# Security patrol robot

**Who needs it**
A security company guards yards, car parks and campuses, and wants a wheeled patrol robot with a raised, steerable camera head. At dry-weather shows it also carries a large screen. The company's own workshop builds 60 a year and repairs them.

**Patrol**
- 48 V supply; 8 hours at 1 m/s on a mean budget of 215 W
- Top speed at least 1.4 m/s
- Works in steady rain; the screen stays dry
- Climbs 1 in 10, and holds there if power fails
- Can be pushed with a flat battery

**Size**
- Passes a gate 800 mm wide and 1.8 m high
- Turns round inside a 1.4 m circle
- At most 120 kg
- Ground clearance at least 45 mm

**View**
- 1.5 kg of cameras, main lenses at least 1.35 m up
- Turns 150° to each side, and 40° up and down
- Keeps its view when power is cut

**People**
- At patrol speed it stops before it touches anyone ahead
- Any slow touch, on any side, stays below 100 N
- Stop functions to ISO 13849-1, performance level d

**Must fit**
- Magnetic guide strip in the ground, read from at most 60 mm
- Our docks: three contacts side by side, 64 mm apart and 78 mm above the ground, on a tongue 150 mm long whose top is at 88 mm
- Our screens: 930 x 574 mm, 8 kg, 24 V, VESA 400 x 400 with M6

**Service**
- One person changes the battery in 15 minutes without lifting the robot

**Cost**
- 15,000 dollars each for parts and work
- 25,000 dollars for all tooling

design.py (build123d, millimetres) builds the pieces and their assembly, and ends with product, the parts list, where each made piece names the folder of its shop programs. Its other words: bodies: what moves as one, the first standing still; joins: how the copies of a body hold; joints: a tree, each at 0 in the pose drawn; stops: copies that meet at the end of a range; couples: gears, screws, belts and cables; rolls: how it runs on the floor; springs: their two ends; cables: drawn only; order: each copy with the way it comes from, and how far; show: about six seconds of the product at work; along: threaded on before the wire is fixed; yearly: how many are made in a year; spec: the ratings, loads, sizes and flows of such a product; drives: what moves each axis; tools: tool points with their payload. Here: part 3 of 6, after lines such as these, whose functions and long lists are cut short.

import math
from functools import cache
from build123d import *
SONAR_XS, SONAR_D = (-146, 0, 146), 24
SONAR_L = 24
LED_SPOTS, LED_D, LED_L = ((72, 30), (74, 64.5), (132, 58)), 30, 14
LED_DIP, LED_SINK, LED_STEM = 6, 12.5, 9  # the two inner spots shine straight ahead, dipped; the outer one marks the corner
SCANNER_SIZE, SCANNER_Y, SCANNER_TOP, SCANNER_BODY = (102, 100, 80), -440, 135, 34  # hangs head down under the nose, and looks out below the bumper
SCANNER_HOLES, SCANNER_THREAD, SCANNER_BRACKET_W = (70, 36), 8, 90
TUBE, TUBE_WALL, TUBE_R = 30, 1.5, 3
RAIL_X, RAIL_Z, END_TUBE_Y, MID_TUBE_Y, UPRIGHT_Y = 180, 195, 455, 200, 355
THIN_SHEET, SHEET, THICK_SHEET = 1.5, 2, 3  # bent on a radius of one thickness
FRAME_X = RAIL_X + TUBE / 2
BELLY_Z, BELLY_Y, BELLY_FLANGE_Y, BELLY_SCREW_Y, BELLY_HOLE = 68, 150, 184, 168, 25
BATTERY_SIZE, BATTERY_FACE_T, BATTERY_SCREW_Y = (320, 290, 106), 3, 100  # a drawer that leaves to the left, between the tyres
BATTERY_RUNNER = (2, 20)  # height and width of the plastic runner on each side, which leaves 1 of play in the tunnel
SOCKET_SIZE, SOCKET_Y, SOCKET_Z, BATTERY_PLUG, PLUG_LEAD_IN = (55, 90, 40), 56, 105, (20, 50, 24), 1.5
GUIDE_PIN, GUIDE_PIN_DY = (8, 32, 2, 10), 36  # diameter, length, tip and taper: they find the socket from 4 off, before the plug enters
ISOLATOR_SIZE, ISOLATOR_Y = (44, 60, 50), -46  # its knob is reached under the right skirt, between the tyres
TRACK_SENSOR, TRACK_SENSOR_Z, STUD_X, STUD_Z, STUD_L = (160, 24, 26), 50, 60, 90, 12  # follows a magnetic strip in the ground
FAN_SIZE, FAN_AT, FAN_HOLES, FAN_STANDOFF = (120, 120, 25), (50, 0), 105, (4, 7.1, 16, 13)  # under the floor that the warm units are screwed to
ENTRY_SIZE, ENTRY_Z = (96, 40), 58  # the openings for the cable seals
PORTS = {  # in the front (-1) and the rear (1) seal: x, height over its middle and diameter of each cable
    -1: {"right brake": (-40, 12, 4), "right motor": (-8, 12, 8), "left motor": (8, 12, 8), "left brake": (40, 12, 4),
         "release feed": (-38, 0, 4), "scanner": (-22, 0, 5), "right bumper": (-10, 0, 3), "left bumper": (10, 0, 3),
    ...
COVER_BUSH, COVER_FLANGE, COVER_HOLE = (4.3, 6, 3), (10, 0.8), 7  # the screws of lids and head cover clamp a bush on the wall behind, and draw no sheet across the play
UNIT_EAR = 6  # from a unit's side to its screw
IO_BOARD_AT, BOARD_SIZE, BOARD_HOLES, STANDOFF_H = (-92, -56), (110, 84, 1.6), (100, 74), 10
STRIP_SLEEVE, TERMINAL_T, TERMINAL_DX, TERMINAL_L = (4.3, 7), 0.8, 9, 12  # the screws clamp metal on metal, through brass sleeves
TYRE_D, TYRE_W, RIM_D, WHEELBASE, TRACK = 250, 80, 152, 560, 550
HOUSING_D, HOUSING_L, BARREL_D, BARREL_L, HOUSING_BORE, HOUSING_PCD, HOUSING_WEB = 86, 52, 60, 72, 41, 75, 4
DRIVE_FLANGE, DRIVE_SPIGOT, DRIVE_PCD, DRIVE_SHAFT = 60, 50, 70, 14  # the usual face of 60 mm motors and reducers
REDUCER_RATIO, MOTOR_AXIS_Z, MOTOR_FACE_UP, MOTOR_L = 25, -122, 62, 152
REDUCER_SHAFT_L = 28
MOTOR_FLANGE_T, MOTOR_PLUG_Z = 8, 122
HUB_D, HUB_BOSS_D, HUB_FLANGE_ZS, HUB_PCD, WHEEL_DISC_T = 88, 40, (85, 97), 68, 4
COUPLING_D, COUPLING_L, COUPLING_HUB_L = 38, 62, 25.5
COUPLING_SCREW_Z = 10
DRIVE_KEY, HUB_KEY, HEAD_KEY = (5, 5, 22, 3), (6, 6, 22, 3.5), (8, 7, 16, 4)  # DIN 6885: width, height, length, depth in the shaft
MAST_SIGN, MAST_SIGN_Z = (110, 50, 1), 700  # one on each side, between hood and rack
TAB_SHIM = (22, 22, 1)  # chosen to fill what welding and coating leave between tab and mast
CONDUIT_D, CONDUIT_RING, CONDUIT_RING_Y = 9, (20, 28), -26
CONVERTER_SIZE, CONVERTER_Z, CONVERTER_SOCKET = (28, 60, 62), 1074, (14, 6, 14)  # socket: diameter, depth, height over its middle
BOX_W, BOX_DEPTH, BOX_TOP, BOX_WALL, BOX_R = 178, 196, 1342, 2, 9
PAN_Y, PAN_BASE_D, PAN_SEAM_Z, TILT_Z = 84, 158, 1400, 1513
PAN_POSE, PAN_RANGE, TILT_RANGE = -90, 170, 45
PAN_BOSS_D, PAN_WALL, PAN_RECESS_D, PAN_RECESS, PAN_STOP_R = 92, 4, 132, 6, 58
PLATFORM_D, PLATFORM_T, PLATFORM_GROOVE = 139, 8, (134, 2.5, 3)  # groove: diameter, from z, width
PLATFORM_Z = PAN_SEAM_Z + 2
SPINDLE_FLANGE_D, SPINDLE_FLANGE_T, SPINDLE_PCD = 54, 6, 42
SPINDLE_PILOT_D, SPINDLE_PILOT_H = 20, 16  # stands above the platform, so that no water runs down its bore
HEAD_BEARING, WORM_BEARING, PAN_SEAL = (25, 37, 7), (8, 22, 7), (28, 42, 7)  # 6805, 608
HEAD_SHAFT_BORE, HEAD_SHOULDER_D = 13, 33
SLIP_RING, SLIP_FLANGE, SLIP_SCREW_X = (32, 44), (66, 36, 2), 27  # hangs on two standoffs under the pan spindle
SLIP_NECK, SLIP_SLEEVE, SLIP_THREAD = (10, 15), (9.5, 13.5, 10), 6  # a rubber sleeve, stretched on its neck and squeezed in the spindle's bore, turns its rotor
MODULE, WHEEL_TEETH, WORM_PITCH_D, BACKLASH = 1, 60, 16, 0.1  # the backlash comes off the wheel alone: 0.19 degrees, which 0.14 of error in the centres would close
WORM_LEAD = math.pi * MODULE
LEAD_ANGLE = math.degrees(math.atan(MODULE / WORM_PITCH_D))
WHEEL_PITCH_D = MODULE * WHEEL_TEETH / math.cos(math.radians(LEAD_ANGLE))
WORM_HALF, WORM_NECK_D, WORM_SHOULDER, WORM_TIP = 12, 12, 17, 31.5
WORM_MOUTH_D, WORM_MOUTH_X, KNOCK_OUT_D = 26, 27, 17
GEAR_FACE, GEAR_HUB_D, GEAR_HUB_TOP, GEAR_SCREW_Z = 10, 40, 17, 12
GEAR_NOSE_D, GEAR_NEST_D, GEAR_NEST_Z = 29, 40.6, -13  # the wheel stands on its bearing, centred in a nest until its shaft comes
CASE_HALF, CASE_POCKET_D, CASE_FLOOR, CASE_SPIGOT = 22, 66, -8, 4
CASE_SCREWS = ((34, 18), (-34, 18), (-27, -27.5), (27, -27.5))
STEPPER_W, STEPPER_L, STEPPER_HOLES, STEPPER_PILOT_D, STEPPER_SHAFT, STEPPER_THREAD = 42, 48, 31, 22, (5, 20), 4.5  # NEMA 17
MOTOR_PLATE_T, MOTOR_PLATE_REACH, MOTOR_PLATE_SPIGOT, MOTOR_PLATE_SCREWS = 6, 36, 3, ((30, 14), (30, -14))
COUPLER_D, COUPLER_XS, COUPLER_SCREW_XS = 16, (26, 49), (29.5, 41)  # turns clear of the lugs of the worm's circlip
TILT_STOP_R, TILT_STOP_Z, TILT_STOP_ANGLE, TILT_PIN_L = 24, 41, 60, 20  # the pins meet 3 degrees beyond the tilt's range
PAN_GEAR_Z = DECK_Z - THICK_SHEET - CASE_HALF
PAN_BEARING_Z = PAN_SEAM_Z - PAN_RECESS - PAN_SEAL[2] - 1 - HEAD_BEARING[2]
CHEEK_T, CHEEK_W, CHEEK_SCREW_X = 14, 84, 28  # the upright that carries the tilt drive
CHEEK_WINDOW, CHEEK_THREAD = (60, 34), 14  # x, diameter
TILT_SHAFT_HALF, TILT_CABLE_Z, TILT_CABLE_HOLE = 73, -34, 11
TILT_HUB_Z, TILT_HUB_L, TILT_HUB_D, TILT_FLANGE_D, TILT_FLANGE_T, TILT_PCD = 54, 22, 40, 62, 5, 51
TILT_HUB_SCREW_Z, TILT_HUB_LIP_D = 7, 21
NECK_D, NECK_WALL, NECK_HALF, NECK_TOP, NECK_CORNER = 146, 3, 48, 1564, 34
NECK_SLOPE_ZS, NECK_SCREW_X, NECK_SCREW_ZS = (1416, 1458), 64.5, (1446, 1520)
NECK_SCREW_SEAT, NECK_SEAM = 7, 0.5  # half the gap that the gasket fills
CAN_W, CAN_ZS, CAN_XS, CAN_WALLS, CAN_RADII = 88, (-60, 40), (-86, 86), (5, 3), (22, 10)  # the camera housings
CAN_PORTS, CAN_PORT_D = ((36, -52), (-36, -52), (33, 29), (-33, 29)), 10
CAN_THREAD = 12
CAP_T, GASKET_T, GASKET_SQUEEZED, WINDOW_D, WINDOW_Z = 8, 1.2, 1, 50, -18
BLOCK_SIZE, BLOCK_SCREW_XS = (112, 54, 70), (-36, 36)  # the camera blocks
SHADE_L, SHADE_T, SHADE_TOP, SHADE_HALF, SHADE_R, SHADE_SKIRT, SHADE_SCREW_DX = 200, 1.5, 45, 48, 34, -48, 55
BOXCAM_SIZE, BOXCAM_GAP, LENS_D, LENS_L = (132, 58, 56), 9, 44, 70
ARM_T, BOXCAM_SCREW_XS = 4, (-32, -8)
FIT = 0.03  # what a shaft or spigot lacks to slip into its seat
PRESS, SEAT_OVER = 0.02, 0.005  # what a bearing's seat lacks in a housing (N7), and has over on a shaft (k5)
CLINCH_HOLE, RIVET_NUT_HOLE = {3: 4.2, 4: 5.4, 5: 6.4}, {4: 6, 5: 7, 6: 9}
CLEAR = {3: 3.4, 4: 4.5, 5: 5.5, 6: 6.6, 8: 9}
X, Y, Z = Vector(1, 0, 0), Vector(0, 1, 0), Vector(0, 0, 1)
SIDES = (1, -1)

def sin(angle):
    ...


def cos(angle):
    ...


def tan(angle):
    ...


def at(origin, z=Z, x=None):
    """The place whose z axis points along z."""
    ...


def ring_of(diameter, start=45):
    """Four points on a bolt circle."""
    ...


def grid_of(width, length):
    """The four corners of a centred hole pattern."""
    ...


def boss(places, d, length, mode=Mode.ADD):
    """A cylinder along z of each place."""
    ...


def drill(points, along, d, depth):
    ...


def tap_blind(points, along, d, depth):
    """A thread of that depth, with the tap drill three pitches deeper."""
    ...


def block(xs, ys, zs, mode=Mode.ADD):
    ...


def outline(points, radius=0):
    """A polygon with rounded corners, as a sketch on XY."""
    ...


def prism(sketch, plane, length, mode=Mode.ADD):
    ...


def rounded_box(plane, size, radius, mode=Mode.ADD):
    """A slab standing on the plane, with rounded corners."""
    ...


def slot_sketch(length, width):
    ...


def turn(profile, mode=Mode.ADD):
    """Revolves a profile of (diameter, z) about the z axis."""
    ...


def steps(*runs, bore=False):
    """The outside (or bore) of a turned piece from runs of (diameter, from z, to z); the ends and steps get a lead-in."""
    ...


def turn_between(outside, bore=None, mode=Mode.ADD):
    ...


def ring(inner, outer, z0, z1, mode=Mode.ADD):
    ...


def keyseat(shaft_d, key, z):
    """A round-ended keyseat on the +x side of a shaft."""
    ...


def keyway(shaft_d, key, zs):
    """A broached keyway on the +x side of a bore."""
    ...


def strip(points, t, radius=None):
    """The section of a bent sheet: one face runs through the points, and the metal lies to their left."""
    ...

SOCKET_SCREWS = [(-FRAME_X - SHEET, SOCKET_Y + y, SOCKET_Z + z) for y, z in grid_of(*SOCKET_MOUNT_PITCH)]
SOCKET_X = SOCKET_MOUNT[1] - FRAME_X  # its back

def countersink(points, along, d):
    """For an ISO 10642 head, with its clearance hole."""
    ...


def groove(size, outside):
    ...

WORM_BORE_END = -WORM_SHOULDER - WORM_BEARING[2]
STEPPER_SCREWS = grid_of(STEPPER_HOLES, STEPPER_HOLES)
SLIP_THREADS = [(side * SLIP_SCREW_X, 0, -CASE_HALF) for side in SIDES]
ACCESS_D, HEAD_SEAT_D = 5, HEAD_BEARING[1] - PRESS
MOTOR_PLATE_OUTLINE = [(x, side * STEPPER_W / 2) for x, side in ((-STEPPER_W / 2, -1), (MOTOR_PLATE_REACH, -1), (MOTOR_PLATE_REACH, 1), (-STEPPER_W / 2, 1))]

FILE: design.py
def make_motor_plate():
    """Screwed to the stepper's face, then centred by its spigot in the gear case's mouth."""
    spigot = WORM_MOUTH_D - 2 * FIT
    with BuildPart() as plate:
        prism(outline(MOTOR_PLATE_OUTLINE, 3), Plane.XY, MOTOR_PLATE_T)
        turn_between([*steps((spigot, -MOTOR_PLATE_SPIGOT, 0))[:2], (spigot, 0)])
        turn([(0, -MOTOR_PLATE_SPIGOT), (STEPPER_PILOT_D, -MOTOR_PLATE_SPIGOT), *steps((STEPPER_PILOT_D, 0, MOTOR_PLATE_T), bore=True)[2:], (0, MOTOR_PLATE_T)], Mode.SUBTRACT)
        countersink(STEPPER_SCREWS, Z, 3)
        drill(MOTOR_PLATE_SCREWS, Z, CLEAR[4], MOTOR_PLATE_T)
    return plate.part


WORM_OD, WORM_ROOT_D = WORM_PITCH_D + 2 * MODULE, WORM_PITCH_D - 2.5 * MODULE
WORM_ROOT_WIDTH = WORM_LEAD / 2 - 2.5 * MODULE * tan(20)
WORM_FULL = WORM_HALF - (WORM_OD - WORM_NECK_D) / 2  # beyond it the thread runs out on a cone, and leaves no feather edge
WORM_PROFILE = [
    *steps((WORM_BEARING[0] + SEAT_OVER, WORM_BORE_END, -WORM_SHOULDER), (WORM_NECK_D, -WORM_SHOULDER, -WORM_HALF))[:-2], (WORM_NECK_D, -WORM_HALF), (WORM_OD, -WORM_FULL),
    (WORM_OD, WORM_FULL), (WORM_NECK_D, WORM_HALF), *steps((WORM_NECK_D, WORM_HALF, WORM_SHOULDER), (WORM_BEARING[0] + SEAT_OVER, WORM_SHOULDER, WORM_TIP))[2:],
]


def make_worm():
    """Single start, right-handed, 20 degree flanks; hardened, its seats ground, and run in with its wheel."""
    root, tip = WORM_ROOT_D / 2, WORM_OD / 2 + 0.3
    wide = WORM_ROOT_WIDTH / 2 + (tip - root) * tan(20)
    with BuildPart() as gap:
        with BuildLine() as path:
            Helix(WORM_LEAD, WORM_LEAD, WORM_PITCH_D / 2)
        sweep(Plane.XZ * outline([(root, -WORM_ROOT_WIDTH / 2), (tip, -wide), (tip, wide), (root, WORM_ROOT_WIDTH / 2)]), path.line, is_frenet=True)
    with BuildPart() as worm:
        turn_between(WORM_PROFILE)
        for k in range(-4, 4):
            with Locations((0, 0, k * WORM_LEAD)):
                add(gap.part, mode=Mode.SUBTRACT)
    return worm.part


WHEEL_LEAD = math.pi * WHEEL_PITCH_D / tan(LEAD_ANGLE)
GEAR_FOOT_Z = HEAD_BEARING[2] - CASE_HALF
GEAR_FOOT = [*steps((GEAR_NOSE_D, GEAR_FOOT_Z, GEAR_NEST_Z + 0.5), (GEAR_HUB_D, GEAR_NEST_Z + 0.5, 0))[:-2], (GEAR_HUB_D, -GEAR_FACE / 2)]
GEAR_HUB = [(GEAR_HUB_D, GEAR_FACE / 2), *steps((GEAR_HUB_D, 0, GEAR_HUB_TOP))[2:]]
GEAR_OUTSIDE = [*GEAR_FOOT, *[(WHEEL_PITCH_D + 2 * MODULE, side * GEAR_FACE / 2) for side in (-1, 1)], *GEAR_HUB]
GEAR_INSIDE = steps((HEAD_BEARING[0], GEAR_FOOT_Z, GEAR_HUB_TOP), bore=True)
# The flag comes to the home switch at the low end of the tilt's range: each axis homes that way, and turns back if it meets its stop first.
GEAR_SCREW, HOME_FLAG = (Rot(0, 0, angle) * at((0, -GEAR_HUB_D / 2, GEAR_SCREW_Z), -Y, X) for angle in (0, TILT_RANGE))


def wheel_teeth():
    """The involute outline, with a tooth on the x axis."""
    pitch = WHEEL_PITCH_D / 2
    involute = lambda r: math.sqrt((r / pitch / cos(20)) ** 2 - 1) - math.acos(pitch * cos(20) / r)
    half = lambda r: math.degrees((math.pi / 2 - BACKLASH / MODULE) / WHEEL_TEETH + involute(pitch) - involute(r))
    radii = (pitch - 1.25 * MODULE, pitch, pitch + MODULE)
    flank = lambda k, side: [(r * cos(360 * k / WHEEL_TEETH + side * half(r)), r * sin(360 * k / WHEEL_TEETH + side * half(r))) for r in radii]
    with BuildSketch() as teeth:
        with BuildLine():
            for k in range(WHEEL_TEETH):
                rising, falling = flank(k, -1), flank(k, 1)[::-1]
                ThreePointArc(*rising)
                Line(rising[-1], falling[0])
                ThreePointArc(*falling)
                Line(falling[-1], flank(k + 1, -1)[0])
        make_face()
    return teeth.sketch


def make_worm_wheel():
    teeth = wheel_teeth()
    with BuildPart() as wheel:
        loft([Pos(0, 0, z) * Rot(0, 0, 360 * z / WHEEL_LEAD) * teeth for z in (-GEAR_FACE / 2, GEAR_FACE / 2)], ruled=True)
        turn_between(GEAR_FOOT)
        turn_between(GEAR_HUB)
        turn([(0, GEAR_FOOT_Z), *GEAR_INSIDE, (0, GEAR_HUB_TOP)], Mode.SUBTRACT)
        keyway(HEAD_BEARING[0], HEAD_KEY, (GEAR_FOOT_Z, GEAR_HUB_TOP))
        boss([place * Rot(180, 0, 0) for place in (GEAR_SCREW, HOME_FLAG)], 5, GEAR_HUB_D / 2, Mode.SUBTRACT)
    return wheel.part


def gear_spacer(bearing_z):
    """Outside and bore of the sleeve between a worm wheel and the bearing above it."""
    length = bearing_z - GEAR_HUB_TOP
    return steps((GEAR_NOSE_D, 0, length)), steps((HEAD_BEARING[0] + 0.2, 0, length), bore=True)


PAN_SPACER, TILT_SPACER = gear_spacer(PAN_BEARING_Z - PAN_GEAR_Z), gear_spacer(CASE_HALF + CHEEK_T - HEAD_BEARING[2])


def make_pan_spacer():
    with BuildPart() as spacer:
        turn_between(*PAN_SPACER)
    return spacer.part


def make_tilt_spacer():
    with BuildPart() as spacer:
        turn_between(*TILT_SPACER)
    return spacer.part


# ---------------------------------------------------------------- pan, in the coordinates of its gear case
BASE_Z, BASE_TOP = CASE_HALF + THICK_SHEET, PAN_SEAM_Z - PAN_GEAR_Z
RECESS_Z, SEAT_Z, PLATFORM_ON = BASE_TOP - PAN_RECESS, PAN_BEARING_Z - PAN_GEAR_Z, PLATFORM_Z - PAN_GEAR_Z
SPIGOT_Z = CASE_HALF - CASE_SPIGOT
BASE_OUTSIDE = steps((CASE_POCKET_D - 2 * FIT, SPIGOT_Z, BASE_Z), (PAN_BASE_D, BASE_Z, BASE_TOP))
BASE_INSIDE = steps((54, SPIGOT_Z, SEAT_Z - 7), (HEAD_SHOULDER_D, SEAT_Z - 7, SEAT_Z), (HEAD_SEAT_D, SEAT_Z, RECESS_Z - PAN_SEAL[2]), (PAN_SEAL[1], RECESS_Z - PAN_SEAL[2], RECESS_Z), (PAN_RECESS_D, RECESS_Z, BASE_TOP), bore=True)
BASE_POCKET_TOP, BASE_THREAD, DOWEL_D = RECESS_Z - 6, 14, 5
DOWEL_HOLE = DOWEL_D - PRESS
STOP_PIN = (PAN_STOP_R, 0)  # at the rear
DRAIN_D, DRAIN_L = 3, 15  # lets rain out of the recess, at the rear
DRAIN = Rot(0, 0, 30) * at((PAN_BASE_D / 2, 0, RECESS_Z + 1), -X)


def make_pan_base():
    with BuildPart() as base:
        turn_between(BASE_OUTSIDE, BASE_INSIDE)
        ring(PAN_BOSS_D, PAN_BASE_D - 2 * PAN_WALL, BASE_Z, BASE_POCKET_TOP, Mode.SUBTRACT)
        tap_blind([(x, y, BASE_Z) for x, y in CASE_SCREWS], Z, 5, BASE_THREAD)
        drill([(*STOP_PIN, RECESS_Z)], -Z, DOWEL_HOLE, RECESS_Z - BASE_POCKET_TOP)
        boss([DRAIN], DRAIN_D, DRAIN_L, Mode.SUBTRACT)
    return base.part


SHAFT_END = -CASE_HALF - 5
SHAFT_GROOVE = (23.9, -CASE_HALF - 1.6, 1.5)  # DIN 471
SHAFT_D, GEAR_KEY_Z = HEAD_BEARING[0] - 0.02, (GEAR_HUB_TOP - GEAR_FACE / 2) / 2
SPINDLE_OUTSIDE = steps((SHAFT_D, SHAFT_END, SEAT_Z + HEAD_BEARING[2]), (PAN_SEAL[0], SEAT_Z + HEAD_BEARING[2], PLATFORM_ON - SPINDLE_FLANGE_T), (SPINDLE_FLANGE_D, PLATFORM_ON - SPINDLE_FLANGE_T, PLATFORM_ON), (SPINDLE_PILOT_D - FIT, PLATFORM_ON, PLATFORM_ON + SPINDLE_PILOT_H))
SPINDLE_INSIDE = steps((HEAD_SHAFT_BORE, SHAFT_END, PLATFORM_ON + SPINDLE_PILOT_H), bore=True)


def make_pan_spindle():
    with BuildPart() as spindle:
        turn_between(SPINDLE_OUTSIDE, SPINDLE_INSIDE)
        groove(SHAFT_GROOVE, HEAD_BEARING[0])
        keyseat(HEAD_BEARING[0], HEAD_KEY, GEAR_KEY_Z)
        drill([(x, y, PLATFORM_ON) for x, y in ring_of(SPINDLE_PCD)], -Z, 4, SPINDLE_FLANGE_T)
    return spindle.part


PLATFORM_OUTSIDE, PLATFORM_INSIDE = steps((PLATFORM_D, 0, PLATFORM_T)), steps((SPINDLE_PILOT_D, 0, PLATFORM_T), bore=True)
CHEEK_SCREWS = [(side * CHEEK_SCREW_X, CASE_HALF + CHEEK_T / 2) for side in SIDES]
MOVING_PIN = (PAN_STOP_R * sin(PAN_POSE), -PAN_STOP_R * cos(PAN_POSE))  # under the lenses


def make_pan_platform():
    with BuildPart() as platform:
        turn_between(PLATFORM_OUTSIDE, PLATFORM_INSIDE)
        groove(PLATFORM_GROOVE, PLATFORM_D)
        drill(ring_of(SPINDLE_PCD), Z, CLEAR[4], PLATFORM_T)
        countersink(CHEEK_SCREWS, Z, 6)
        drill([MOVING_PIN], Z, DOWEL_HOLE, PLATFORM_T)
    return platform.part


# ---------------------------------------------------------------- tilt, in the coordinates of its gear case: x points down
CHEEK_FOOT, CHEEK_TOP = TILT_Z - PLATFORM_Z - PLATFORM_T, CASE_HALF + CHEEK_T
CHEEK_OUTLINE = [(CHEEK_FOOT, -CHEEK_W / 2), (CHEEK_FOOT, CHEEK_W / 2), (-26, CHEEK_W / 2), (-42, 26), (-42, -26), (-26, -CHEEK_W / 2)]
TILT_STOPS = [(TILT_STOP_R * cos(TILT_STOP_ANGLE), side * TILT_STOP_R * sin(TILT_STOP_ANGLE)) for side in SIDES]


def make_tilt_cheek():
    seat = CHEEK_TOP - HEAD_BEARING[2]
    with BuildPart() as cheek:
        prism(outline(CHEEK_OUTLINE, 3), Plane.XY.offset(CASE_HALF), CHEEK_T)
        turn_between([*steps((CASE_POCKET_D - 2 * FIT, SPIGOT_Z, CASE_HALF))[:2], (CASE_POCKET_D - 2 * FIT, CASE_HALF)])
        turn([(0, SPIGOT_Z), (HEAD_SHOULDER_D, SPIGOT_Z), (HEAD_SHOULDER_D, seat), (HEAD_SEAT_D, seat), *steps((HEAD_SEAT_D, seat, CHEEK_TOP), bore=True)[2:], (0, CHEEK_TOP)], Mode.SUBTRACT)
        drill([(x, y, CASE_HALF) for x, y in CASE_SCREWS], Z, 5, CHEEK_T)
        drill([(CHEEK_WINDOW[0], 0, CASE_HALF)], Z, CHEEK_WINDOW[1], CHEEK_T)
        drill([(x, y, SPIGOT_Z) for x, y in TILT_STOPS], Z, DOWEL_HOLE, CHEEK_TOP - SPIGOT_Z)
        tap_blind([(CHEEK_FOOT, y, z) for y, z in CHEEK_SCREWS], -X, 6, CHEEK_THREAD)
    return cheek.part


TILT_SHAFT_OUTSIDE = steps((SHAFT_D, -TILT_SHAFT_HALF, TILT_SHAFT_HALF))
TILT_SHAFT_INSIDE = steps((HEAD_SHAFT_BORE, -TILT_SHAFT_HALF, TILT_SHAFT_HALF), bore=True)

TILT_GROOVES = [SHAFT_GROOVE, (SHAFT_GROOVE[0], CHEEK_TOP + 0.1, SHAFT_GROOVE[2])]
TILT_KEY_ZS = [GEAR_KEY_Z] + [side * (TILT_HUB_Z + 1 + HEAD_KEY[2] / 2) for side in SIDES]
TILT_SCREW_ZS = [side * (TILT_HUB_Z + TILT_HUB_SCREW_Z) for side in SIDES]


def make_tilt_shaft():
    with BuildPart() as shaft:
        turn_between(TILT_SHAFT_OUTSIDE, TILT_SHAFT_INSIDE)
        for size in TILT_GROOVES:
            groove(size, HEAD_BEARING[0])
        for z in TILT_KEY_ZS:
            keyseat(HEAD_BEARING[0], HEAD_KEY, z)
        drill([(0, 0, TILT_CABLE_Z)], X, TILT_CABLE_HOLE, HEAD_BEARING[0])
        drill([(0, 0, TILT_STOP_Z)], X, DOWEL_HOLE, HEAD_BEARING[0])
        drill([(0, 0, z) for z in TILT_SCREW_ZS], -X, 5, HEAD_BEARING[0])
    return shaft.part


TILT_HUB_OUTSIDE = steps((TILT_HUB_D, 0, TILT_HUB_L - TILT_FLANGE_T), (TILT_FLANGE_D, TILT_HUB_L - TILT_FLANGE_T, TILT_HUB_L))
TILT_HUB_INSIDE = steps((HEAD_BEARING[0], 0, TILT_SHAFT_HALF - TILT_HUB_Z), (TILT_HUB_LIP_D, TILT_SHAFT_HALF - TILT_HUB_Z, TILT_HUB_L), bore=True)


def make_tilt_hub():
    """Stops against the shaft's end, and is kept there by a screw that goes through into the shaft's wall."""
    with BuildPart() as hub:
        turn_between(TILT_HUB_OUTSIDE, TILT_HUB_INSIDE)
        keyway(HEAD_BEARING[0], HEAD_KEY, (0, TILT_HUB_L))
        drill([(x, y, TILT_HUB_L) for x, y in ring_of(TILT_PCD)], -Z, CLEAR[4], TILT_FLANGE_T)
        drill([(0, 0, TILT_HUB_SCREW_Z)], -X, CLEAR[5], TILT_HUB_D)
    return hub.part


def neck_body(inset):
    """The turning head: round at the seam, with flat cheeks and a rounded top."""
    r, half, low, top = NECK_D / 2 - inset, NECK_HALF - inset, PAN_SEAM_Z + 1.5, NECK_TOP - inset
    z0, z1 = (z - inset / 2 for z in NECK_SLOPE_ZS)
    side = [(r + 1, low), (r + 1, z0), (half, z1), (half, top)]
    with BuildSketch() as front:
        add(outline([(-r - 0.5, low), (r + 0.5, low), (r + 0.5, top), (-r - 0.5, top)]))
        fillet(front.vertices().group_by(Axis.Y)[-1], NECK_CORNER - inset)
    with BuildPart() as body:
        boss([Pos(0, 0, low)], 2 * r, top - low)
        prism(outline(side + [(-y, z) for y, z in side[::-1]]), Plane.YZ.offset(-NECK_D), 2 * NECK_D, Mode.INTERSECT)
        prism(front.sketch, Plane.XZ.offset(-NECK_D), 2 * NECK_D, Mode.INTERSECT)
    return body.part


def make_head_shell():
    """One half; the other is the same piece turned round. Screws pass its -x bosses and go into the other's +x bosses."""
    with BuildPart() as shell:
        add(neck_body(0))
        add(neck_body(NECK_WALL), mode=Mode.SUBTRACT)
        ring(PLATFORM_GROOVE[0] + 0.5, NECK_D - 2, PLATFORM_Z + PLATFORM_GROOVE[1] + 0.25, PLATFORM_Z + sum(PLATFORM_GROOVE[1:]) - 0.25)
        boss([at((side * NECK_SCREW_X, 0, z), -Y) for side in SIDES for z in NECK_SCREW_ZS], 9.6, NECK_HALF)
        for side in SIDES:
            for z in NECK_SCREW_ZS:
                block((side * NECK_SCREW_X, side * NECK_D / 2), (-NECK_HALF, 0), (z - 4, z + 4))
            block((side * (CHEEK_W / 2 + 0.2), side * (CHEEK_W / 2 + 4)), (-NECK_D / 2, -CASE_HALF - 4), (NECK_SLOPE_ZS[0], NECK_SLOPE_ZS[1]))  # straddles the cheek
        add(neck_body(0), mode=Mode.INTERSECT)
        split(bisect_by=Plane.XZ.offset(NECK_SEAM))
        drill([(0, 0, TILT_Z)], -Y, HEAD_BEARING[0] + 2, NECK_D)
        drill([(-NECK_SCREW_X, 0, z) for z in NECK_SCREW_ZS], -Y, CLEAR[3], NECK_D)
        drill([(-NECK_SCREW_X, -NECK_SCREW_SEAT, z) for z in NECK_SCREW_ZS], -Y, 6.6, NECK_D)
        drill([(NECK_SCREW_X, 0, z) for z in NECK_SCREW_ZS], -Y, 4, 9)  # for M3 inserts
    return shell.part


def make_shell_gasket():
    """An arch between the two half shells, with an eye for each screw; y is the height above the tilt axis."""
    low = PAN_SEAM_Z + 1.5 - TILT_Z
    with BuildSketch() as arch:
        for inset, mode in ((0, Mode.ADD), (NECK_WALL, Mode.SUBTRACT)):
            half, top = NECK_D / 2 - inset, NECK_TOP - TILT_Z - inset
            with BuildSketch(mode=mode) as edge:
                add(outline([(-half, low), (half, low), (half, top), (-half, top)]))
                fillet(edge.vertices().group_by(Axis.Y)[-1], NECK_CORNER - inset)
        eyes = [(side * NECK_SCREW_X, z - TILT_Z) for side in SIDES for z in NECK_SCREW_ZS]
        with Locations(*[(x + math.copysign(NECK_WALL / 2, x), y) for x, y in eyes]):
            Rectangle(11, 8)
        with Locations(*eyes):
            Circle(CLEAR[3] / 2, mode=Mode.SUBTRACT)
    with BuildPart() as gasket:
        prism(arch.sketch, Plane.XY.offset(-GASKET_T / 2), GASKET_T)
    return gasket.part


# ---------------------------------------------------------------- cameras, drawn looking along -x with the tilt axis along y
def can_outline(side_wall=0, wall=0):
    half, low, top = CAN_W / 2 - side_wall, CAN_ZS[0] + wall, CAN_ZS[1] - wall
    with BuildSketch() as sketch:
        add(outline([(-half, low), (half, low), (half, top), (-half, top)]))
        fillet(sketch.vertices().group_by(Axis.Y)[0], CAN_RADII[1] - wall)
        fillet(sketch.vertices().group_by(Axis.Y)[-1], CAN_RADII[0] - wall)
    return sketch.sketch


def can_room():
    """The hollow of the extrusion, with a screw boss in each corner."""
    side, low, top = CAN_W / 2 - CAN_WALLS[0], CAN_ZS[0] + CAN_WALLS[1], CAN_ZS[1] - CAN_WALLS[1]
    (y0, z0), (y1, z1), r = CAN_PORTS[0], CAN_PORTS[2], CAN_PORT_D / 2
    half = [(y0 - r, low), (y0 - r, z0 + r), (side, z0 + r), (side, z1 - r), (y1 - r, z1 - r), (y1 - r, top)]
    return outline(half + [(-y, z) for y, z in half[::-1]], 2.5)


SHADE_SCREW_XS = [side * SHADE_SCREW_DX for side in SIDES]


def make_camera_tube():
    """Its hub goes on the +y side; the other copy is turned end for end, so all holes are symmetric about its middle."""
    # Hub flange, cable bush and the screws in its walls are bedded in sealant
    x0, x1 = CAN_XS
    with BuildPart() as tube:
        prism(can_outline(), Plane.YZ.offset(x0), x1 - x0)
        prism(can_room(), Plane.YZ.offset(x0), x1 - x0, Mode.SUBTRACT)
        for x, way in ((x0, X), (x1, -X)):
            tap_blind([(x, y, z) for y, z in CAN_PORTS], way, 4, CAN_THREAD)
        drill([(0, CAN_W / 2, 0)], -Y, TILT_CABLE_HOLE, CAN_WALLS[0])
        drill([(x, CAN_W / 2, z) for x, z in ring_of(TILT_PCD)], -Y, 4, CAN_WALLS[0] + 1)
        drill([(x, 0, CAN_ZS[1]) for x in SHADE_SCREW_XS], -Z, 4, CAN_WALLS[1])
        drill([(x, 0, CAN_ZS[0]) for x in BLOCK_SCREW_XS], Z, CLEAR[4], CAN_WALLS[1])
    return tube.part


def camera_cap(thickness, opening=None):
    with BuildPart() as cap:
        prism(can_outline(), Plane.XY, thickness)
        drill(CAN_PORTS, Z, CLEAR[4], thickness)
        if opening:
            prism(opening, Plane.XY, thickness, Mode.SUBTRACT)
    return cap.part


def make_front_cap():
    with BuildSketch() as window:
        with Locations((0, WINDOW_Z)):
            Circle(WINDOW_D / 2)
    return camera_cap(CAP_T, window.sketch)


def make_rear_cap():
    return camera_cap(CAP_T)


def make_cap_gasket():
    return camera_cap(GASKET_T, can_room())


def make_sunshade():
    """A long skirt on the outer side; on the hub's side it ends short."""
    knee = SHADE_HALF - SHADE_R + SHADE_R * tan(22.5)
    leg = SHADE_R * tan(22.5) + 5
    with BuildPart() as shade:
        section = strip([(-SHADE_HALF, SHADE_SKIRT), (-SHADE_HALF, SHADE_TOP), (knee, SHADE_TOP), (knee + leg * cos(45), SHADE_TOP - leg * sin(45))], SHADE_T, SHADE_R)
        prism(section, Plane.YZ.offset(-SHADE_L / 2), SHADE_L)
        fillet(shade.edges().filter_by(lambda e: abs(e.length - SHADE_T) < 0.01), 3)
        drill([(side * SHADE_SCREW_DX, 0, SHADE_TOP) for side in SIDES], Z, CLEAR[4], SHADE_T)
    return shade.part


BOXCAM_Y = -(CAN_W / 2 + BOXCAM_GAP + BOXCAM_SIZE[1] / 2)


def make_camera_arm():
    """Goes under the near housing, on the camera block's screws, and carries the box camera."""
    reach = max(BLOCK_SCREW_XS) + 10
    with BuildPart() as arm:
        prism(outline([(reach, 12), (-reach, 12), (-reach, BOXCAM_Y - 14), (max(BOXCAM_SCREW_XS) + 10, BOXCAM_Y - 14), (reach, -30)], 5), Plane.XY, ARM_T)
        drill([(x, 0) for x in BLOCK_SCREW_XS], Z, CLEAR[4], ARM_T)
        drill([(x, BOXCAM_Y) for x in BOXCAM_SCREW_XS], Z, 7, ARM_T)
    return arm.part


# ---------------------------------------------------------------- circuit boards, bare
def bare_board():
    with BuildPart() as board:
        rounded_box(Plane.XY, BOARD_SIZE, 3)
        drill(grid_of(*BOARD_HOLES), Z, 3.2, BOARD_SIZE[2])
    return board.part


def make_io_board():
    return bare_board()


def make_head_board():
    return bare_board()


# ---------------------------------------------------------------- standard parts
HEADS = {  # diameter, height and key of the head
    "ISO4762": {3: (5.5, 3, 2.5), 4: (7, 4, 3), 5: (8.5, 5, 4), 6: (10, 6, 5), 8: (13, 8, 6)},
    "ISO7380": {3: (5.7, 1.65, 2), 4: (7.6, 2.2, 2.5), 5: (9.5, 2.75, 3), 6: (10.5, 3.3, 4)},
    "ISO4017": {5: (8, 3.5, 8)},
    "ISO10642": {3: (6.72, 1.86, 2), 4: (8.96, 2.48, 2.5), 6: (13.44, 3.72, 4)},
    "UNC": {6.35: (11.1, 3.35, 4)},
    "TAPPING": {2.9: (5.5, 2.4, 2)},
}
LOCK_NUTS = {4: (7, 3.2, 5), 6: (10, 5.2, 7), 8: (13, 6.8, 9.2), 12: (18, 10.8, 14.4)}  # across flats, hexagon's height, height


def hexagon(across_flats, z, height, mode=Mode.ADD):
    with BuildSketch() as sketch:
        RegularPolygon(across_flats / 2, 6, major_radius=False)
    prism(sketch.sketch, Plane.XY.offset(z), height, mode)


@cache
def screw(name):
    """A screw from its catalogue name, such as ISO4762 M5x12."""
    standard, size = name.split()
    d, length = map(float, size.lstrip("M").split("x"))
    shank = [(0, -length), (0.8 * d, -length), (d, -length + 0.1 * d)]
    with BuildPart() as part:
        if standard == "ISO4026":
            turn([*shank, (d, 0), (0, 0)])
            hexagon(d / 2, -0.4 * length, 0.4 * length, Mode.SUBTRACT)
        elif standard == "ISO4017":
            turn([*shank, (d, 0), (0, 0)])
            hexagon(HEADS[standard][d][0], 0, HEADS[standard][d][1])
        else:
            head, high, key = HEADS[standard][d]
            crown = {"ISO4762": [(d, 0), (head, 0), (head, 0.9 * high), (0.9 * head, high), (0, high)], "ISO10642": [(d, -high), (head, 0), (0, 0)]}
            turn(shank + crown.get(standard, [(d, 0), (head, 0), (head, 0.15 * high), (0.85 * head, 0.55 * high), (0.45 * head, high), (0, high)]))
            hexagon(key, (standard != "ISO10642") * high - 0.55 * high, high, Mode.SUBTRACT)
    return part.part


@cache
def lock_nut(d):
    flats, hex_high, high = LOCK_NUTS[d]
    with BuildPart() as nut:
        hexagon(flats, 0, hex_high)
        boss([Pos()], 0.93 * flats, high)
        drill([(0, 0)], Z, d, high)
    return nut.part


def thin_nut(d=8, flats=13):
    """ISO 4035 M8 x 1, or the nut of a larger sensor."""
    with BuildPart() as nut:
        hexagon(flats, 0, 4)
        drill([(0, 0)], Z, d, 4)
    return nut.part


def sleeve(inner, outer, z0, z1):
    """Washers, inserts, seals and spacers."""
    with BuildPart() as part:
        ring(inner, outer, z0, z1)
    return part.part


def circlip(groove_d, width, thickness):
    """Open on one side and tapering toward the gap; a negative width for one in a bore."""
    with BuildPart() as clip:
        outer, inner = [(Pos(), groove_d), (Pos(0.2 * abs(width) * math.copysign(1, width), 0), groove_d + 1.6 * width)][:: -1 if width > 0 else 1]
        boss([outer[0]], outer[1], thickness)
        boss([inner[0]], inner[1], thickness, Mode.SUBTRACT)
        gap = 0.12 * groove_d if width < 0 else 1
        block((-groove_d, 0), (-gap, gap), (0, thickness), Mode.SUBTRACT)
    return clip.part


def turned(profile):
    with BuildPart() as part:
        turn(profile)
    return part.part


def raceway(size, play=0):
    """The line between a bearing's rings: the row of balls is drawn as a rib in the outer one, which runs in the inner one's groove."""
    # Single balls and their cage are not drawn
    land_d, groove_d = (size[0] + part * (size[1] - size[0]) + 6 * play for part in (0.32, 0.18))
    z0, z1 = size[2] / 3 + play, 2 * size[2] / 3 - play
    return [(land_d, 0), (land_d, z0), (groove_d, z0), (groove_d, z1), (land_d, z1), (land_d, size[2])]


def inner_ring(size):
    return turned([(size[0], size[2]), (size[0], 0), *raceway(size)])


def outer_ring(size):
    return turned([(size[1], size[2]), (size[1], 0), *raceway(size, 0.1)])


def parallel_key(key):
    with BuildPart() as part:
        prism(slot_sketch(key[2], key[0]), Plane.XY, key[1])
    return part.part


def grommet(hole, wall, lip):
    bore, rim = hole - 6, hole + 8
    return turned([(bore, -2), (hole, -2), (hole + 2 * lip, 0), (hole, 0), (hole, wall), (rim, wall), (rim, wall + 2), (bore, wall + 2)])


def sealing_grommet(hole, wall, ports):
    """A split grommet that grips each of its cables, given as x, y and diameter."""
    with BuildPart() as seal:
        add(grommet(hole, wall, 1))
        boss([Pos(0, 0, -2)], hole - 4, wall + 4)
        for x, y, d in ports:
            drill([(x, y, -2)], Z, d, wall + 4)
    return seal.part


def entry_seal(end):
    """A split block that grips each cable, with a flange outside the wall and a lip inside."""
    with BuildPart() as seal:
        for z, rim, t in ((-4, 4, 4), (0, 0, SHEET), (SHEET, 1, 2)):
            rounded_box(Plane.XY.offset(z), (ENTRY_SIZE[0] + 2 * rim, ENTRY_SIZE[1] + 2 * rim, t), 6 + rim)
        for x, dz, d in PORTS[end].values():
            drill([(x, end * dz, -4)], Z, d, SHEET + 6)
    return seal.part


def cover_bush():
    """Its flange lies on z = 0, on the outside of a lid or cover."""
    (bore, body, length), (rim, t) = COVER_BUSH, COVER_FLANGE
    return turned([(bore, -length), (body, -length), (body, 0), (rim, 0), (rim, t), (bore, t)])


def tab_shim():
    with BuildPart() as shim:
        rounded_box(Plane.XY, TAB_SHIM, 2)
        prism(Pos(TAB_SHIM[0] / 2, 0) * slot_sketch(TAB_SHIM[0] + 7, 7), Plane.XY, TAB_SHIM[2], Mode.SUBTRACT)
    return shim.part


def mast_sign():
    """Warns that a hard push tips the robot; x runs up the mast."""
    with BuildPart() as sign:
        rounded_box(Plane.XY, MAST_SIGN, 4)
    return sign.part


def strip_terminal():
    """A ring whose crimp barrel stands beside the nut."""
    with BuildPart() as terminal:
        prism(Pos(TERMINAL_DX / 2, 0) * slot_sketch(TERMINAL_DX + 8, 8), Plane.XY, TERMINAL_T)
        boss([Pos(TERMINAL_DX, 0)], 6, TERMINAL_L)
        drill([(0, 0)], Z, STRIP_SLEEVE[0], TERMINAL_T)
    return terminal.part


RING_OUT = CONDUIT_RING[1] / 2 + 4


def conduit_ring():
    """A ring bolt; the ring's axis is x."""
    with BuildPart() as bolt:
        turn([(0, -10), (4, -10), (4, 0), (10, 0), (10, 2), (5, 6), (0, 6)])
        with Locations(at((0, 0, RING_OUT), X)):
            Torus(sum(CONDUIT_RING) / 4, (CONDUIT_RING[1] - CONDUIT_RING[0]) / 4)
    return bolt.part


def tube_plug():
    with BuildPart() as plug:
        rounded_box(Plane.XY, (TUBE, TUBE, 4), TUBE_R)
        rounded_box(Plane.XY.offset(-8), (TUBE - 2 * TUBE_WALL, TUBE - 2 * TUBE_WALL, 8), TUBE_R - TUBE_WALL)
    return plug.part


def standoff():
    with BuildPart() as post:
        hexagon(5.5, 0, STANDOFF_H)
        boss([Pos(0, 0, -5)], 3, 5)
        drill([(0, 0, STANDOFF_H)], -Z, 3, 6)
    return post.part


# ---------------------------------------------------------------- bought units
WHEEL_Z = TRACK / 2 - FRAME_X
REDUCER_AXIS = at((MOTOR_FACE_UP, 0, MOTOR_AXIS_Z), X, Z)  # z runs up the motor from its face


def tyre():
    with BuildPart() as part:
        with BuildSketch(Plane.XZ) as section:
            with Locations(((TYRE_D + RIM_D) / 4, WHEEL_Z)):
                Rectangle((TYRE_D - RIM_D) / 2, TYRE_W)
            fillet(section.vertices().group_by(Axis.X)[-1], 22)
            fillet(section.vertices().group_by(Axis.X)[0], 8)
            offset(amount=-7, mode=Mode.SUBTRACT)
            with Locations(*[(TYRE_D / 2, WHEEL_Z + dz) for dz in (-18, -7, 7, 18)]):
                Rectangle(6, 4, mode=Mode.SUBTRACT)
        revolve(axis=Axis.Z)
    return part.part


def wheel_rim():
    z0, z1, face = WHEEL_Z - 32, WHEEL_Z + 32, HUB_FLANGE_ZS[1]
    with BuildPart() as rim:
        ring(RIM_D - 7, RIM_D, z0, z1)
        ring(HUB_BOSS_D, RIM_D - 6, face, face + WHEEL_DISC_T)
        drill([(x, y, face) for x, y in ring_of(HUB_PCD)], Z, CLEAR[8], WHEEL_DISC_T)
        drill([(x, y, face) for start in (0, 45) for x, y in ring_of(116, start + 22.5)], Z, 20, WHEEL_DISC_T)
    return rim.part


def reducer_output_profile(grown=0):
    face, tail, (z0, z1) = -HOUSING_L + 3, MOTOR_AXIS_Z + 7 - grown, (-HOUSING_L - 34 - grown, -HOUSING_L - 14 + grown)
    return [(0, tail), (17 + grown, tail), (17 + grown, z0), (42 + grown, z0), (42 + grown, z1), (17 + grown, z1), (17 + grown, face), (0, face)]


def reducer_input_profile(grown=0):
    low = -MOTOR_FACE_UP - 14 - grown
    return [(0, low), (12 + grown, low), (12 + grown, -34 - grown), (26 + grown, -34 - grown), (26 + grown, -5 + grown), (0, -5 + grown)]


def reducer_case():
    half = DRIVE_FLANGE / 2
    with BuildPart() as case:
        rounded_box(Plane.XY.offset(-HOUSING_L - 12), (DRIVE_FLANGE, DRIVE_FLANGE, 12), 4)
        boss([Pos(0, 0, -HOUSING_L)], DRIVE_SPIGOT - FIT, 3)
        boss([Pos(0, 0, MOTOR_AXIS_Z)], DRIVE_FLANGE - 2, -HOUSING_L - MOTOR_AXIS_Z)
        rounded_box(Plane.XY.offset(MOTOR_AXIS_Z - half), (DRIVE_FLANGE, DRIVE_FLANGE, DRIVE_FLANGE), 4)
        boss([REDUCER_AXIS * Pos(0, 0, -MOTOR_FACE_UP)], DRIVE_FLANGE - 4, MOTOR_FACE_UP)
        rounded_box(Plane(REDUCER_AXIS).offset(-12), (DRIVE_FLANGE, DRIVE_FLANGE, 12), 4)
        turn(reducer_output_profile(0.1), Mode.SUBTRACT)
        add(REDUCER_AXIS * turned(reducer_input_profile(0.1)), mode=Mode.SUBTRACT)
        boss([REDUCER_AXIS * Pos(0, 0, -4)], DRIVE_SPIGOT, 4, Mode.SUBTRACT)
        boss([REDUCER_AXIS * Pos(0, 0, -6)], 20, 4, Mode.SUBTRACT)
        drill([(x, y, -HOUSING_L) for x, y in ring_of(DRIVE_PCD)], -Z, 5, 11)
        boss([REDUCER_AXIS * Pos(x, y, -11) for x, y in ring_of(DRIVE_PCD)], 5, 11, Mode.SUBTRACT)
    return case.part


def shaft_key(z):
    prism(slot_sketch(DRIVE_KEY[2], DRIVE_KEY[0] - FIT), Plane((DRIVE_SHAFT / 2 - DRIVE_KEY[3], 0, z), x_dir=Z, z_dir=X), DRIVE_KEY[1])


def reducer_output():
    with BuildPart() as shaft:
        turn(reducer_output_profile())
        boss([Pos(0, 0, -HOUSING_L)], DRIVE_SHAFT - FIT, REDUCER_SHAFT_L)
        shaft_key(-HOUSING_L + REDUCER_SHAFT_L - DRIVE_KEY[2] / 2 - 1.5)
    return shaft.part


def reducer_input():
    with BuildPart() as shaft:
        turn(reducer_input_profile())
        drill([(0, 0, -5)], -Z, DRIVE_SHAFT, 26)
        keyway(DRIVE_SHAFT, DRIVE_KEY, (-31, -5))
    return shaft.part


def drive_coupling():
    """Two keyed hubs and the slider between them, which takes up the shafts' offset."""
    with BuildPart() as coupling:
        turn_between(steps((COUPLING_D, 0, COUPLING_HUB_L), (COUPLING_D - 3, COUPLING_HUB_L, COUPLING_L - COUPLING_HUB_L), (COUPLING_D, COUPLING_L - COUPLING_HUB_L, COUPLING_L)))
        for z in (0, COUPLING_L - COUPLING_HUB_L):
            turn_between(steps((DRIVE_SHAFT, z, z + COUPLING_HUB_L), bore=True), mode=Mode.SUBTRACT)
            keyway(DRIVE_SHAFT, DRIVE_KEY, (z, z + COUPLING_HUB_L))
        drill([(0, 0, COUPLING_SCREW_Z)], Y, 5, COUPLING_D)
    return coupling.part


def rotor_profile(shaft_d, tip, rotor_d, z0, z1, tail, grown=0):
    d, r = shaft_d + grown, rotor_d + 6 * grown
    return [(0, tip), (d, tip), (d, z0 - grown), (r, z0 - grown), (r, z1 + grown), (d, z1 + grown), (d, tail + grown), (0, tail + grown)]


WHEEL_ROTOR, STEPPER_ROTOR = (DRIVE_SHAFT, -30, 32, 16, 96, MOTOR_L - 10), (STEPPER_SHAFT[0], -STEPPER_SHAFT[1], 22, 7, 38, STEPPER_L - 4)


def wheel_motor():
    """Flange, stator, brake and encoder cap, with one plug."""
    with BuildPart() as motor:
        rounded_box(Plane.XY, (DRIVE_FLANGE, DRIVE_FLANGE, MOTOR_FLANGE_T), 4)
        turn([(0, -3), (DRIVE_SPIGOT - FIT, -3), (DRIVE_SPIGOT - FIT, 0), (59, 0), (59, 104), (57, 104), (57, 106), (59, 106), (59, 134), (52, 134), (52, MOTOR_L), (0, MOTOR_L)])
        block((-38, -20), (-11, 11), (MOTOR_PLUG_Z - 14, MOTOR_PLUG_Z + 6))
        turn(rotor_profile(*WHEEL_ROTOR, 0.1), Mode.SUBTRACT)
        drill(ring_of(DRIVE_PCD), Z, CLEAR[5], MOTOR_FLANGE_T)
    return motor.part


def wheel_rotor():
    with BuildPart() as rotor:
        turn(rotor_profile(*WHEEL_ROTOR))
        shaft_key(-18)
    return rotor.part


def stepper():
    with BuildPart() as motor:
        rounded_box(Plane.XY, (STEPPER_W, STEPPER_W, STEPPER_L), 4)
        boss([Pos(0, 0, -2)], STEPPER_PILOT_D - FIT, 2)
        turn(rotor_profile(*STEPPER_ROTOR, 0.06), Mode.SUBTRACT)
        drill(STEPPER_SCREWS, Z, 3, STEPPER_THREAD)
    return motor.part


def beam_coupler():
    z0, z1 = COUPLER_XS
    with BuildPart() as coupler:
        turn([(WORM_BEARING[0], z0), (COUPLER_D, z0), (COUPLER_D, z1), (5, z1), (5, WORM_TIP + 0.5), (WORM_BEARING[0], WORM_TIP + 0.5)])
        drill([(0, 0, z) for z in COUPLER_SCREW_XS], -X, 4, COUPLER_D)
    return coupler.part


def cased_unit(size, fins=0):
    """A cased unit with a screw ear at each end."""
    length, width, height = size
    with BuildPart() as unit:
        rounded_box(Plane.XY, size, 2)
        rounded_box(Plane.XY, (length + 4 * UNIT_EAR, min(width, 30), SHEET), 2)
        drill([(side * (length / 2 + UNIT_EAR), 0) for side in SIDES], Z, CLEAR[4], SHEET)
        for k in range(fins):
            for side in SIDES:
                x = side * (length / 2 - 6 - 6 * k)
                block((x - 1.5, x + 1.5), (-width, width), (height - 9, height), Mode.SUBTRACT)
    return unit.part


def video_converter():
    d, depth, up = CONVERTER_SOCKET
    with BuildPart() as unit:
        add(cased_unit(CONVERTER_SIZE[::-1]))
        drill([(up, -CONVERTER_SIZE[1] / 2, CONVERTER_SIZE[0] / 2)], Y, d, depth)
    return unit.part


BATTERY_BACK = FRAME_X - BATTERY_SIZE[0]
PLUG_PLANE = Plane((BATTERY_BACK, SOCKET_Y, SOCKET_Z), x_dir=Y, z_dir=-X)
GUIDE_PINS = [PLUG_PLANE.location * Pos(side * GUIDE_PIN_DY, 0) for side in SIDES]
SOCKET_THREADS = [at((SOCKET_X, y, z), -X) for _, y, z in SOCKET_SCREWS]


def battery():
    """With a face plate and handle at its open end, a runner on each side, and a plug between two guide pins at the other end."""
    (length, width, height), (proud, runner), (d, reach, tip, taper) = BATTERY_SIZE, BATTERY_RUNNER, GUIDE_PIN
    floor, top = BELLY_Z + SHEET, RAIL_Z + TUBE / 2 - 4
    half = [(BATTERY_BACK + 10, width / 2), (BATTERY_BACK + 30, width / 2 + proud), (FRAME_X, width / 2 + proud)]
    with BuildPart() as pack:
        rounded_box(Plane.YZ.offset(BATTERY_BACK).shift_origin((BATTERY_BACK, 0, floor + height / 2)), (width, height, length), 6)
        prism(outline(half + [(x, -y) for x, y in half[::-1]]), Plane.XY.offset(floor + (height - runner) / 2), runner)
        block((FRAME_X, FRAME_X + BATTERY_FACE_T), (-width / 2, width / 2), (floor, top))
        drill([(FRAME_X, side * BATTERY_SCREW_Y, RAIL_Z) for side in SIDES], X, CLEAR[6], BATTERY_FACE_T)
        rounded_box(Plane((FRAME_X, 0, floor + height / 2)), (80, 120, 10), 14)
        block((FRAME_X + BATTERY_FACE_T, FRAME_X + 30), (-50, 50), (floor, top), Mode.SUBTRACT)
        rounded_box(PLUG_PLANE, (*BATTERY_PLUG[1:], BATTERY_PLUG[0]), 4)
        chamfer(pack.faces().sort_by(Axis.X)[0].edges(), PLUG_LEAD_IN)
        with Locations(*GUIDE_PINS):
            add(turned([(0, 0), (d, 0), (d, reach - taper), (tip, reach), (0, reach)]))
    return pack.part


def battery_socket():
    with BuildPart() as socket:
        rounded_box(PLUG_PLANE, (*SOCKET_SIZE[1:], SOCKET_SIZE[0]), 4)
        rounded_box(PLUG_PLANE, (BATTERY_PLUG[1] + 0.6, BATTERY_PLUG[2] + 0.6, BATTERY_PLUG[0] + 1), 4, Mode.SUBTRACT)
        boss(GUIDE_PINS, GUIDE_PIN[0] + 0.2, GUIDE_PIN[1] + 1, Mode.SUBTRACT)
        chamfer([edge for mouth in socket.faces().sort_by(Axis.X)[-1].inner_wires() for edge in mouth.edges()], PLUG_LEAD_IN)
        drill([place.position for place in SOCKET_THREADS], X, 5, 12)
    return socket.part


def isolator():
    """Its case lies behind the wall, and its neck and knob pass through."""
    with BuildPart() as switch:
        rounded_box(Plane.XY.offset(-SHEET - ISOLATOR_SIZE[2]), ISOLATOR_SIZE, 4)
        turn([(0, -SHEET), (22, -SHEET), (22, 12), (19, 12), (19, 18), (0, 18)])
        rounded_box(Plane.XY.offset(18), (18, 7, 18), 3)
    return switch.part


def fan():
    """It blows toward -z."""
    width, _, height = FAN_SIZE
    with BuildPart() as unit:
        rounded_box(Plane.XY, FAN_SIZE, 6)
        ring(44, width - 4, 0, height, Mode.SUBTRACT)
        drill(grid_of(FAN_HOLES, FAN_HOLES), Z, CLEAR[4], height)
        with Locations(*[Rot(0, 0, 45 + 90 * k) * Pos(width / 3, 0, 1.5) for k in range(4)]):
            Box(38, 4, 3)
        with Locations(*[Rot(0, 0, 360 * k / 7) * Pos(width / 3 - 3, 0, 14) * Rot(35, 0, 0) for k in range(7)]):
            Box(36, 26, 1.5)
    return unit.part


def safety_scanner():
    """Its base lies on z = 0; its optics turn in the cone beyond its case."""
    height = SCANNER_SIZE[2]
    with BuildPart() as scanner:
        rounded_box(Plane.XY, (*SCANNER_SIZE[:2], SCANNER_BODY), 10)
        turn([(0, SCANNER_BODY), (72, SCANNER_BODY), (86, height - 10), (88, height - 10), (88, height - 2), (84, height), (0, height)])
        drill(grid_of(*SCANNER_HOLES), Z, 5, SCANNER_THREAD)
    return scanner.part


def slip_rotor_profile(grown=0):
    (d, length), (neck, reach) = SLIP_RING, SLIP_NECK
    return rotor_profile(neck, -reach, d - 12, 4, length - 8, length - 4, grown)


def slip_ring():
    """Its flange lies on z = 0, and its rotor's neck stands out toward -z."""
    with BuildPart() as stator:
        rounded_box(Plane.XY, SLIP_FLANGE, 8)
        boss([Pos()], *SLIP_RING)
        turn(slip_rotor_profile(0.1), Mode.SUBTRACT)
        drill([(x, y) for x, y, _ in SLIP_THREADS], Z, CLEAR[3], SLIP_FLANGE[2])
    return stator.part


def track_sensor():
    """Hangs by its flange on the belly pan's rear wall; the front one is the same, turned round."""
    length, depth, height = TRACK_SENSOR
    with BuildPart() as sensor:
        rounded_box(Plane((0, BELLY_Y + depth / 2, TRACK_SENSOR_Z)), TRACK_SENSOR, 2)
        block((10 - length / 2, length / 2 - 10), (BELLY_Y, BELLY_Y + SHEET), (TRACK_SENSOR_Z + height, STUD_Z + 10))
        drill([(side * STUD_X, BELLY_Y, STUD_Z) for side in SIDES], Y, CLEAR[4], SHEET)
    return sensor.part


PANEL_STEM = [(0, -42), (20, -42), (20, -14), (22, -14), (22, 0)]  # of all that sits in a 22 mm panel hole
STOP_BUTTON = [*PANEL_STEM, (30, 0), (30, 9), (20, 9), (20, 16), (40, 18), (40, 24), (30, 29), (0, 31)]
KEY_SWITCH = [*PANEL_STEM, (30, 0), (30, 5), (24, 9), (0, 9)]
PUSH_BUTTON = [*PANEL_STEM, (30, 0), (30, 10), (24, 10), (24, 8), (0, 9)]
RELEASE_BUTTON = [*PANEL_STEM[:-1], (22, 1), (30, 1), (30, 15), (24, 15), (24, 12), (0, 13)]
FUSE_CAP = [*PANEL_STEM, (28, 0), (28, 4), (24, 4), (24, 16), (0, 17)]
ANTENNA = [*PANEL_STEM, (48, 0), (48, 8), (38, 15), (0, 17)]
SONAR = [(0, -SONAR_L), (SONAR_D - 5, -SONAR_L), (SONAR_D - 5, -14), (SONAR_D - 0.2, -14), (SONAR_D - 0.2, 0), (SONAR_D - 3, 1), (15, 1), (15, 0.4), (0, 0.4)]
LED_SPOT = [(0, -LED_STEM), (7.6, -LED_STEM), (7.6, 0), (LED_D - 8, 0), (LED_D, LED_L - 3), (LED_D, LED_L), (LED_D - 3, LED_L), (14, 5), (12, 8), (7, 10), (0, 11)]
BREATHER = [(0, -BOX_WALL), (15.9, -BOX_WALL), (15.9, 0), (28, 0), (28, 5), (32, 5), (32, 14), (27, 18), (0, 19)]
CAMERA_PLUG = [(0, 0), (5, 0), (12, 5), (12, 26), (6, 26), (6, 18), (0, 18)]
V_RING = [(0.97 * SHAFT_D, 0.8), (33, 0), (33, 0.8), (30, 2), (33, 2), (33, TILT_HUB_Z - NECK_HALF), (0.97 * SHAFT_D, TILT_HUB_Z - NECK_HALF)]


def rubber_mount(d, height, screw_d, stud, socket):
    """A rubber cylinder with a stud below and a threaded socket above."""
    return turned([(0, -stud), (screw_d, -stud), (screw_d, 0), (d, 0), (d, height), (screw_d, height), (screw_d, height - socket), (0, height - socket)])


def weld_stud():
    d, barrel, length, depth = FAN_STANDOFF
    return turned([(0, 0), (barrel, 0), (barrel, length), (d, length), (d, length - depth), (0, length - depth)])


def clinch_nut(d):
    outer, high = {3: (6.3, 1.5), 4: (7.9, 2), 5: (8.7, 2)}[d]
    return turned([(d, -0.9), (CLINCH_HOLE[d], -0.9), (CLINCH_HOLE[d], 0), (outer, 0), (outer, high), (d, high)])


def nut_grip(wall):
    """The plain length of a rivet nut, through the wall and its bulge; its thread begins behind it."""
    return wall + 2

def rivet_nut(d, wall=TUBE_WALL, rim=0):
    """Without a rim, its small head lies flush."""
    grip, hole = nut_grip(wall), RIVET_NUT_HOLE[d]
    head = [(hole, 0), (2 * d, 0), (2 * d, rim)] if rim else [(hole, 0)]
    return turned([(d, -grip - d - 2), (hole, -grip - d - 2), *head, (d + 0.4, rim), (d + 0.4, -grip), (d, -grip)])


def cable_bush(hole, length, wall):
    bore, body, rim = hole - 2 * wall, hole + 0.4, hole + 3
    return turned([(bore, -length), (body, -length), (body, 0), (rim, 0), (rim, 1), (bore, 1)])


def dowel(length):
    return turned([(0, 0), *steps((DOWEL_D, 0, length)), (0, length)])
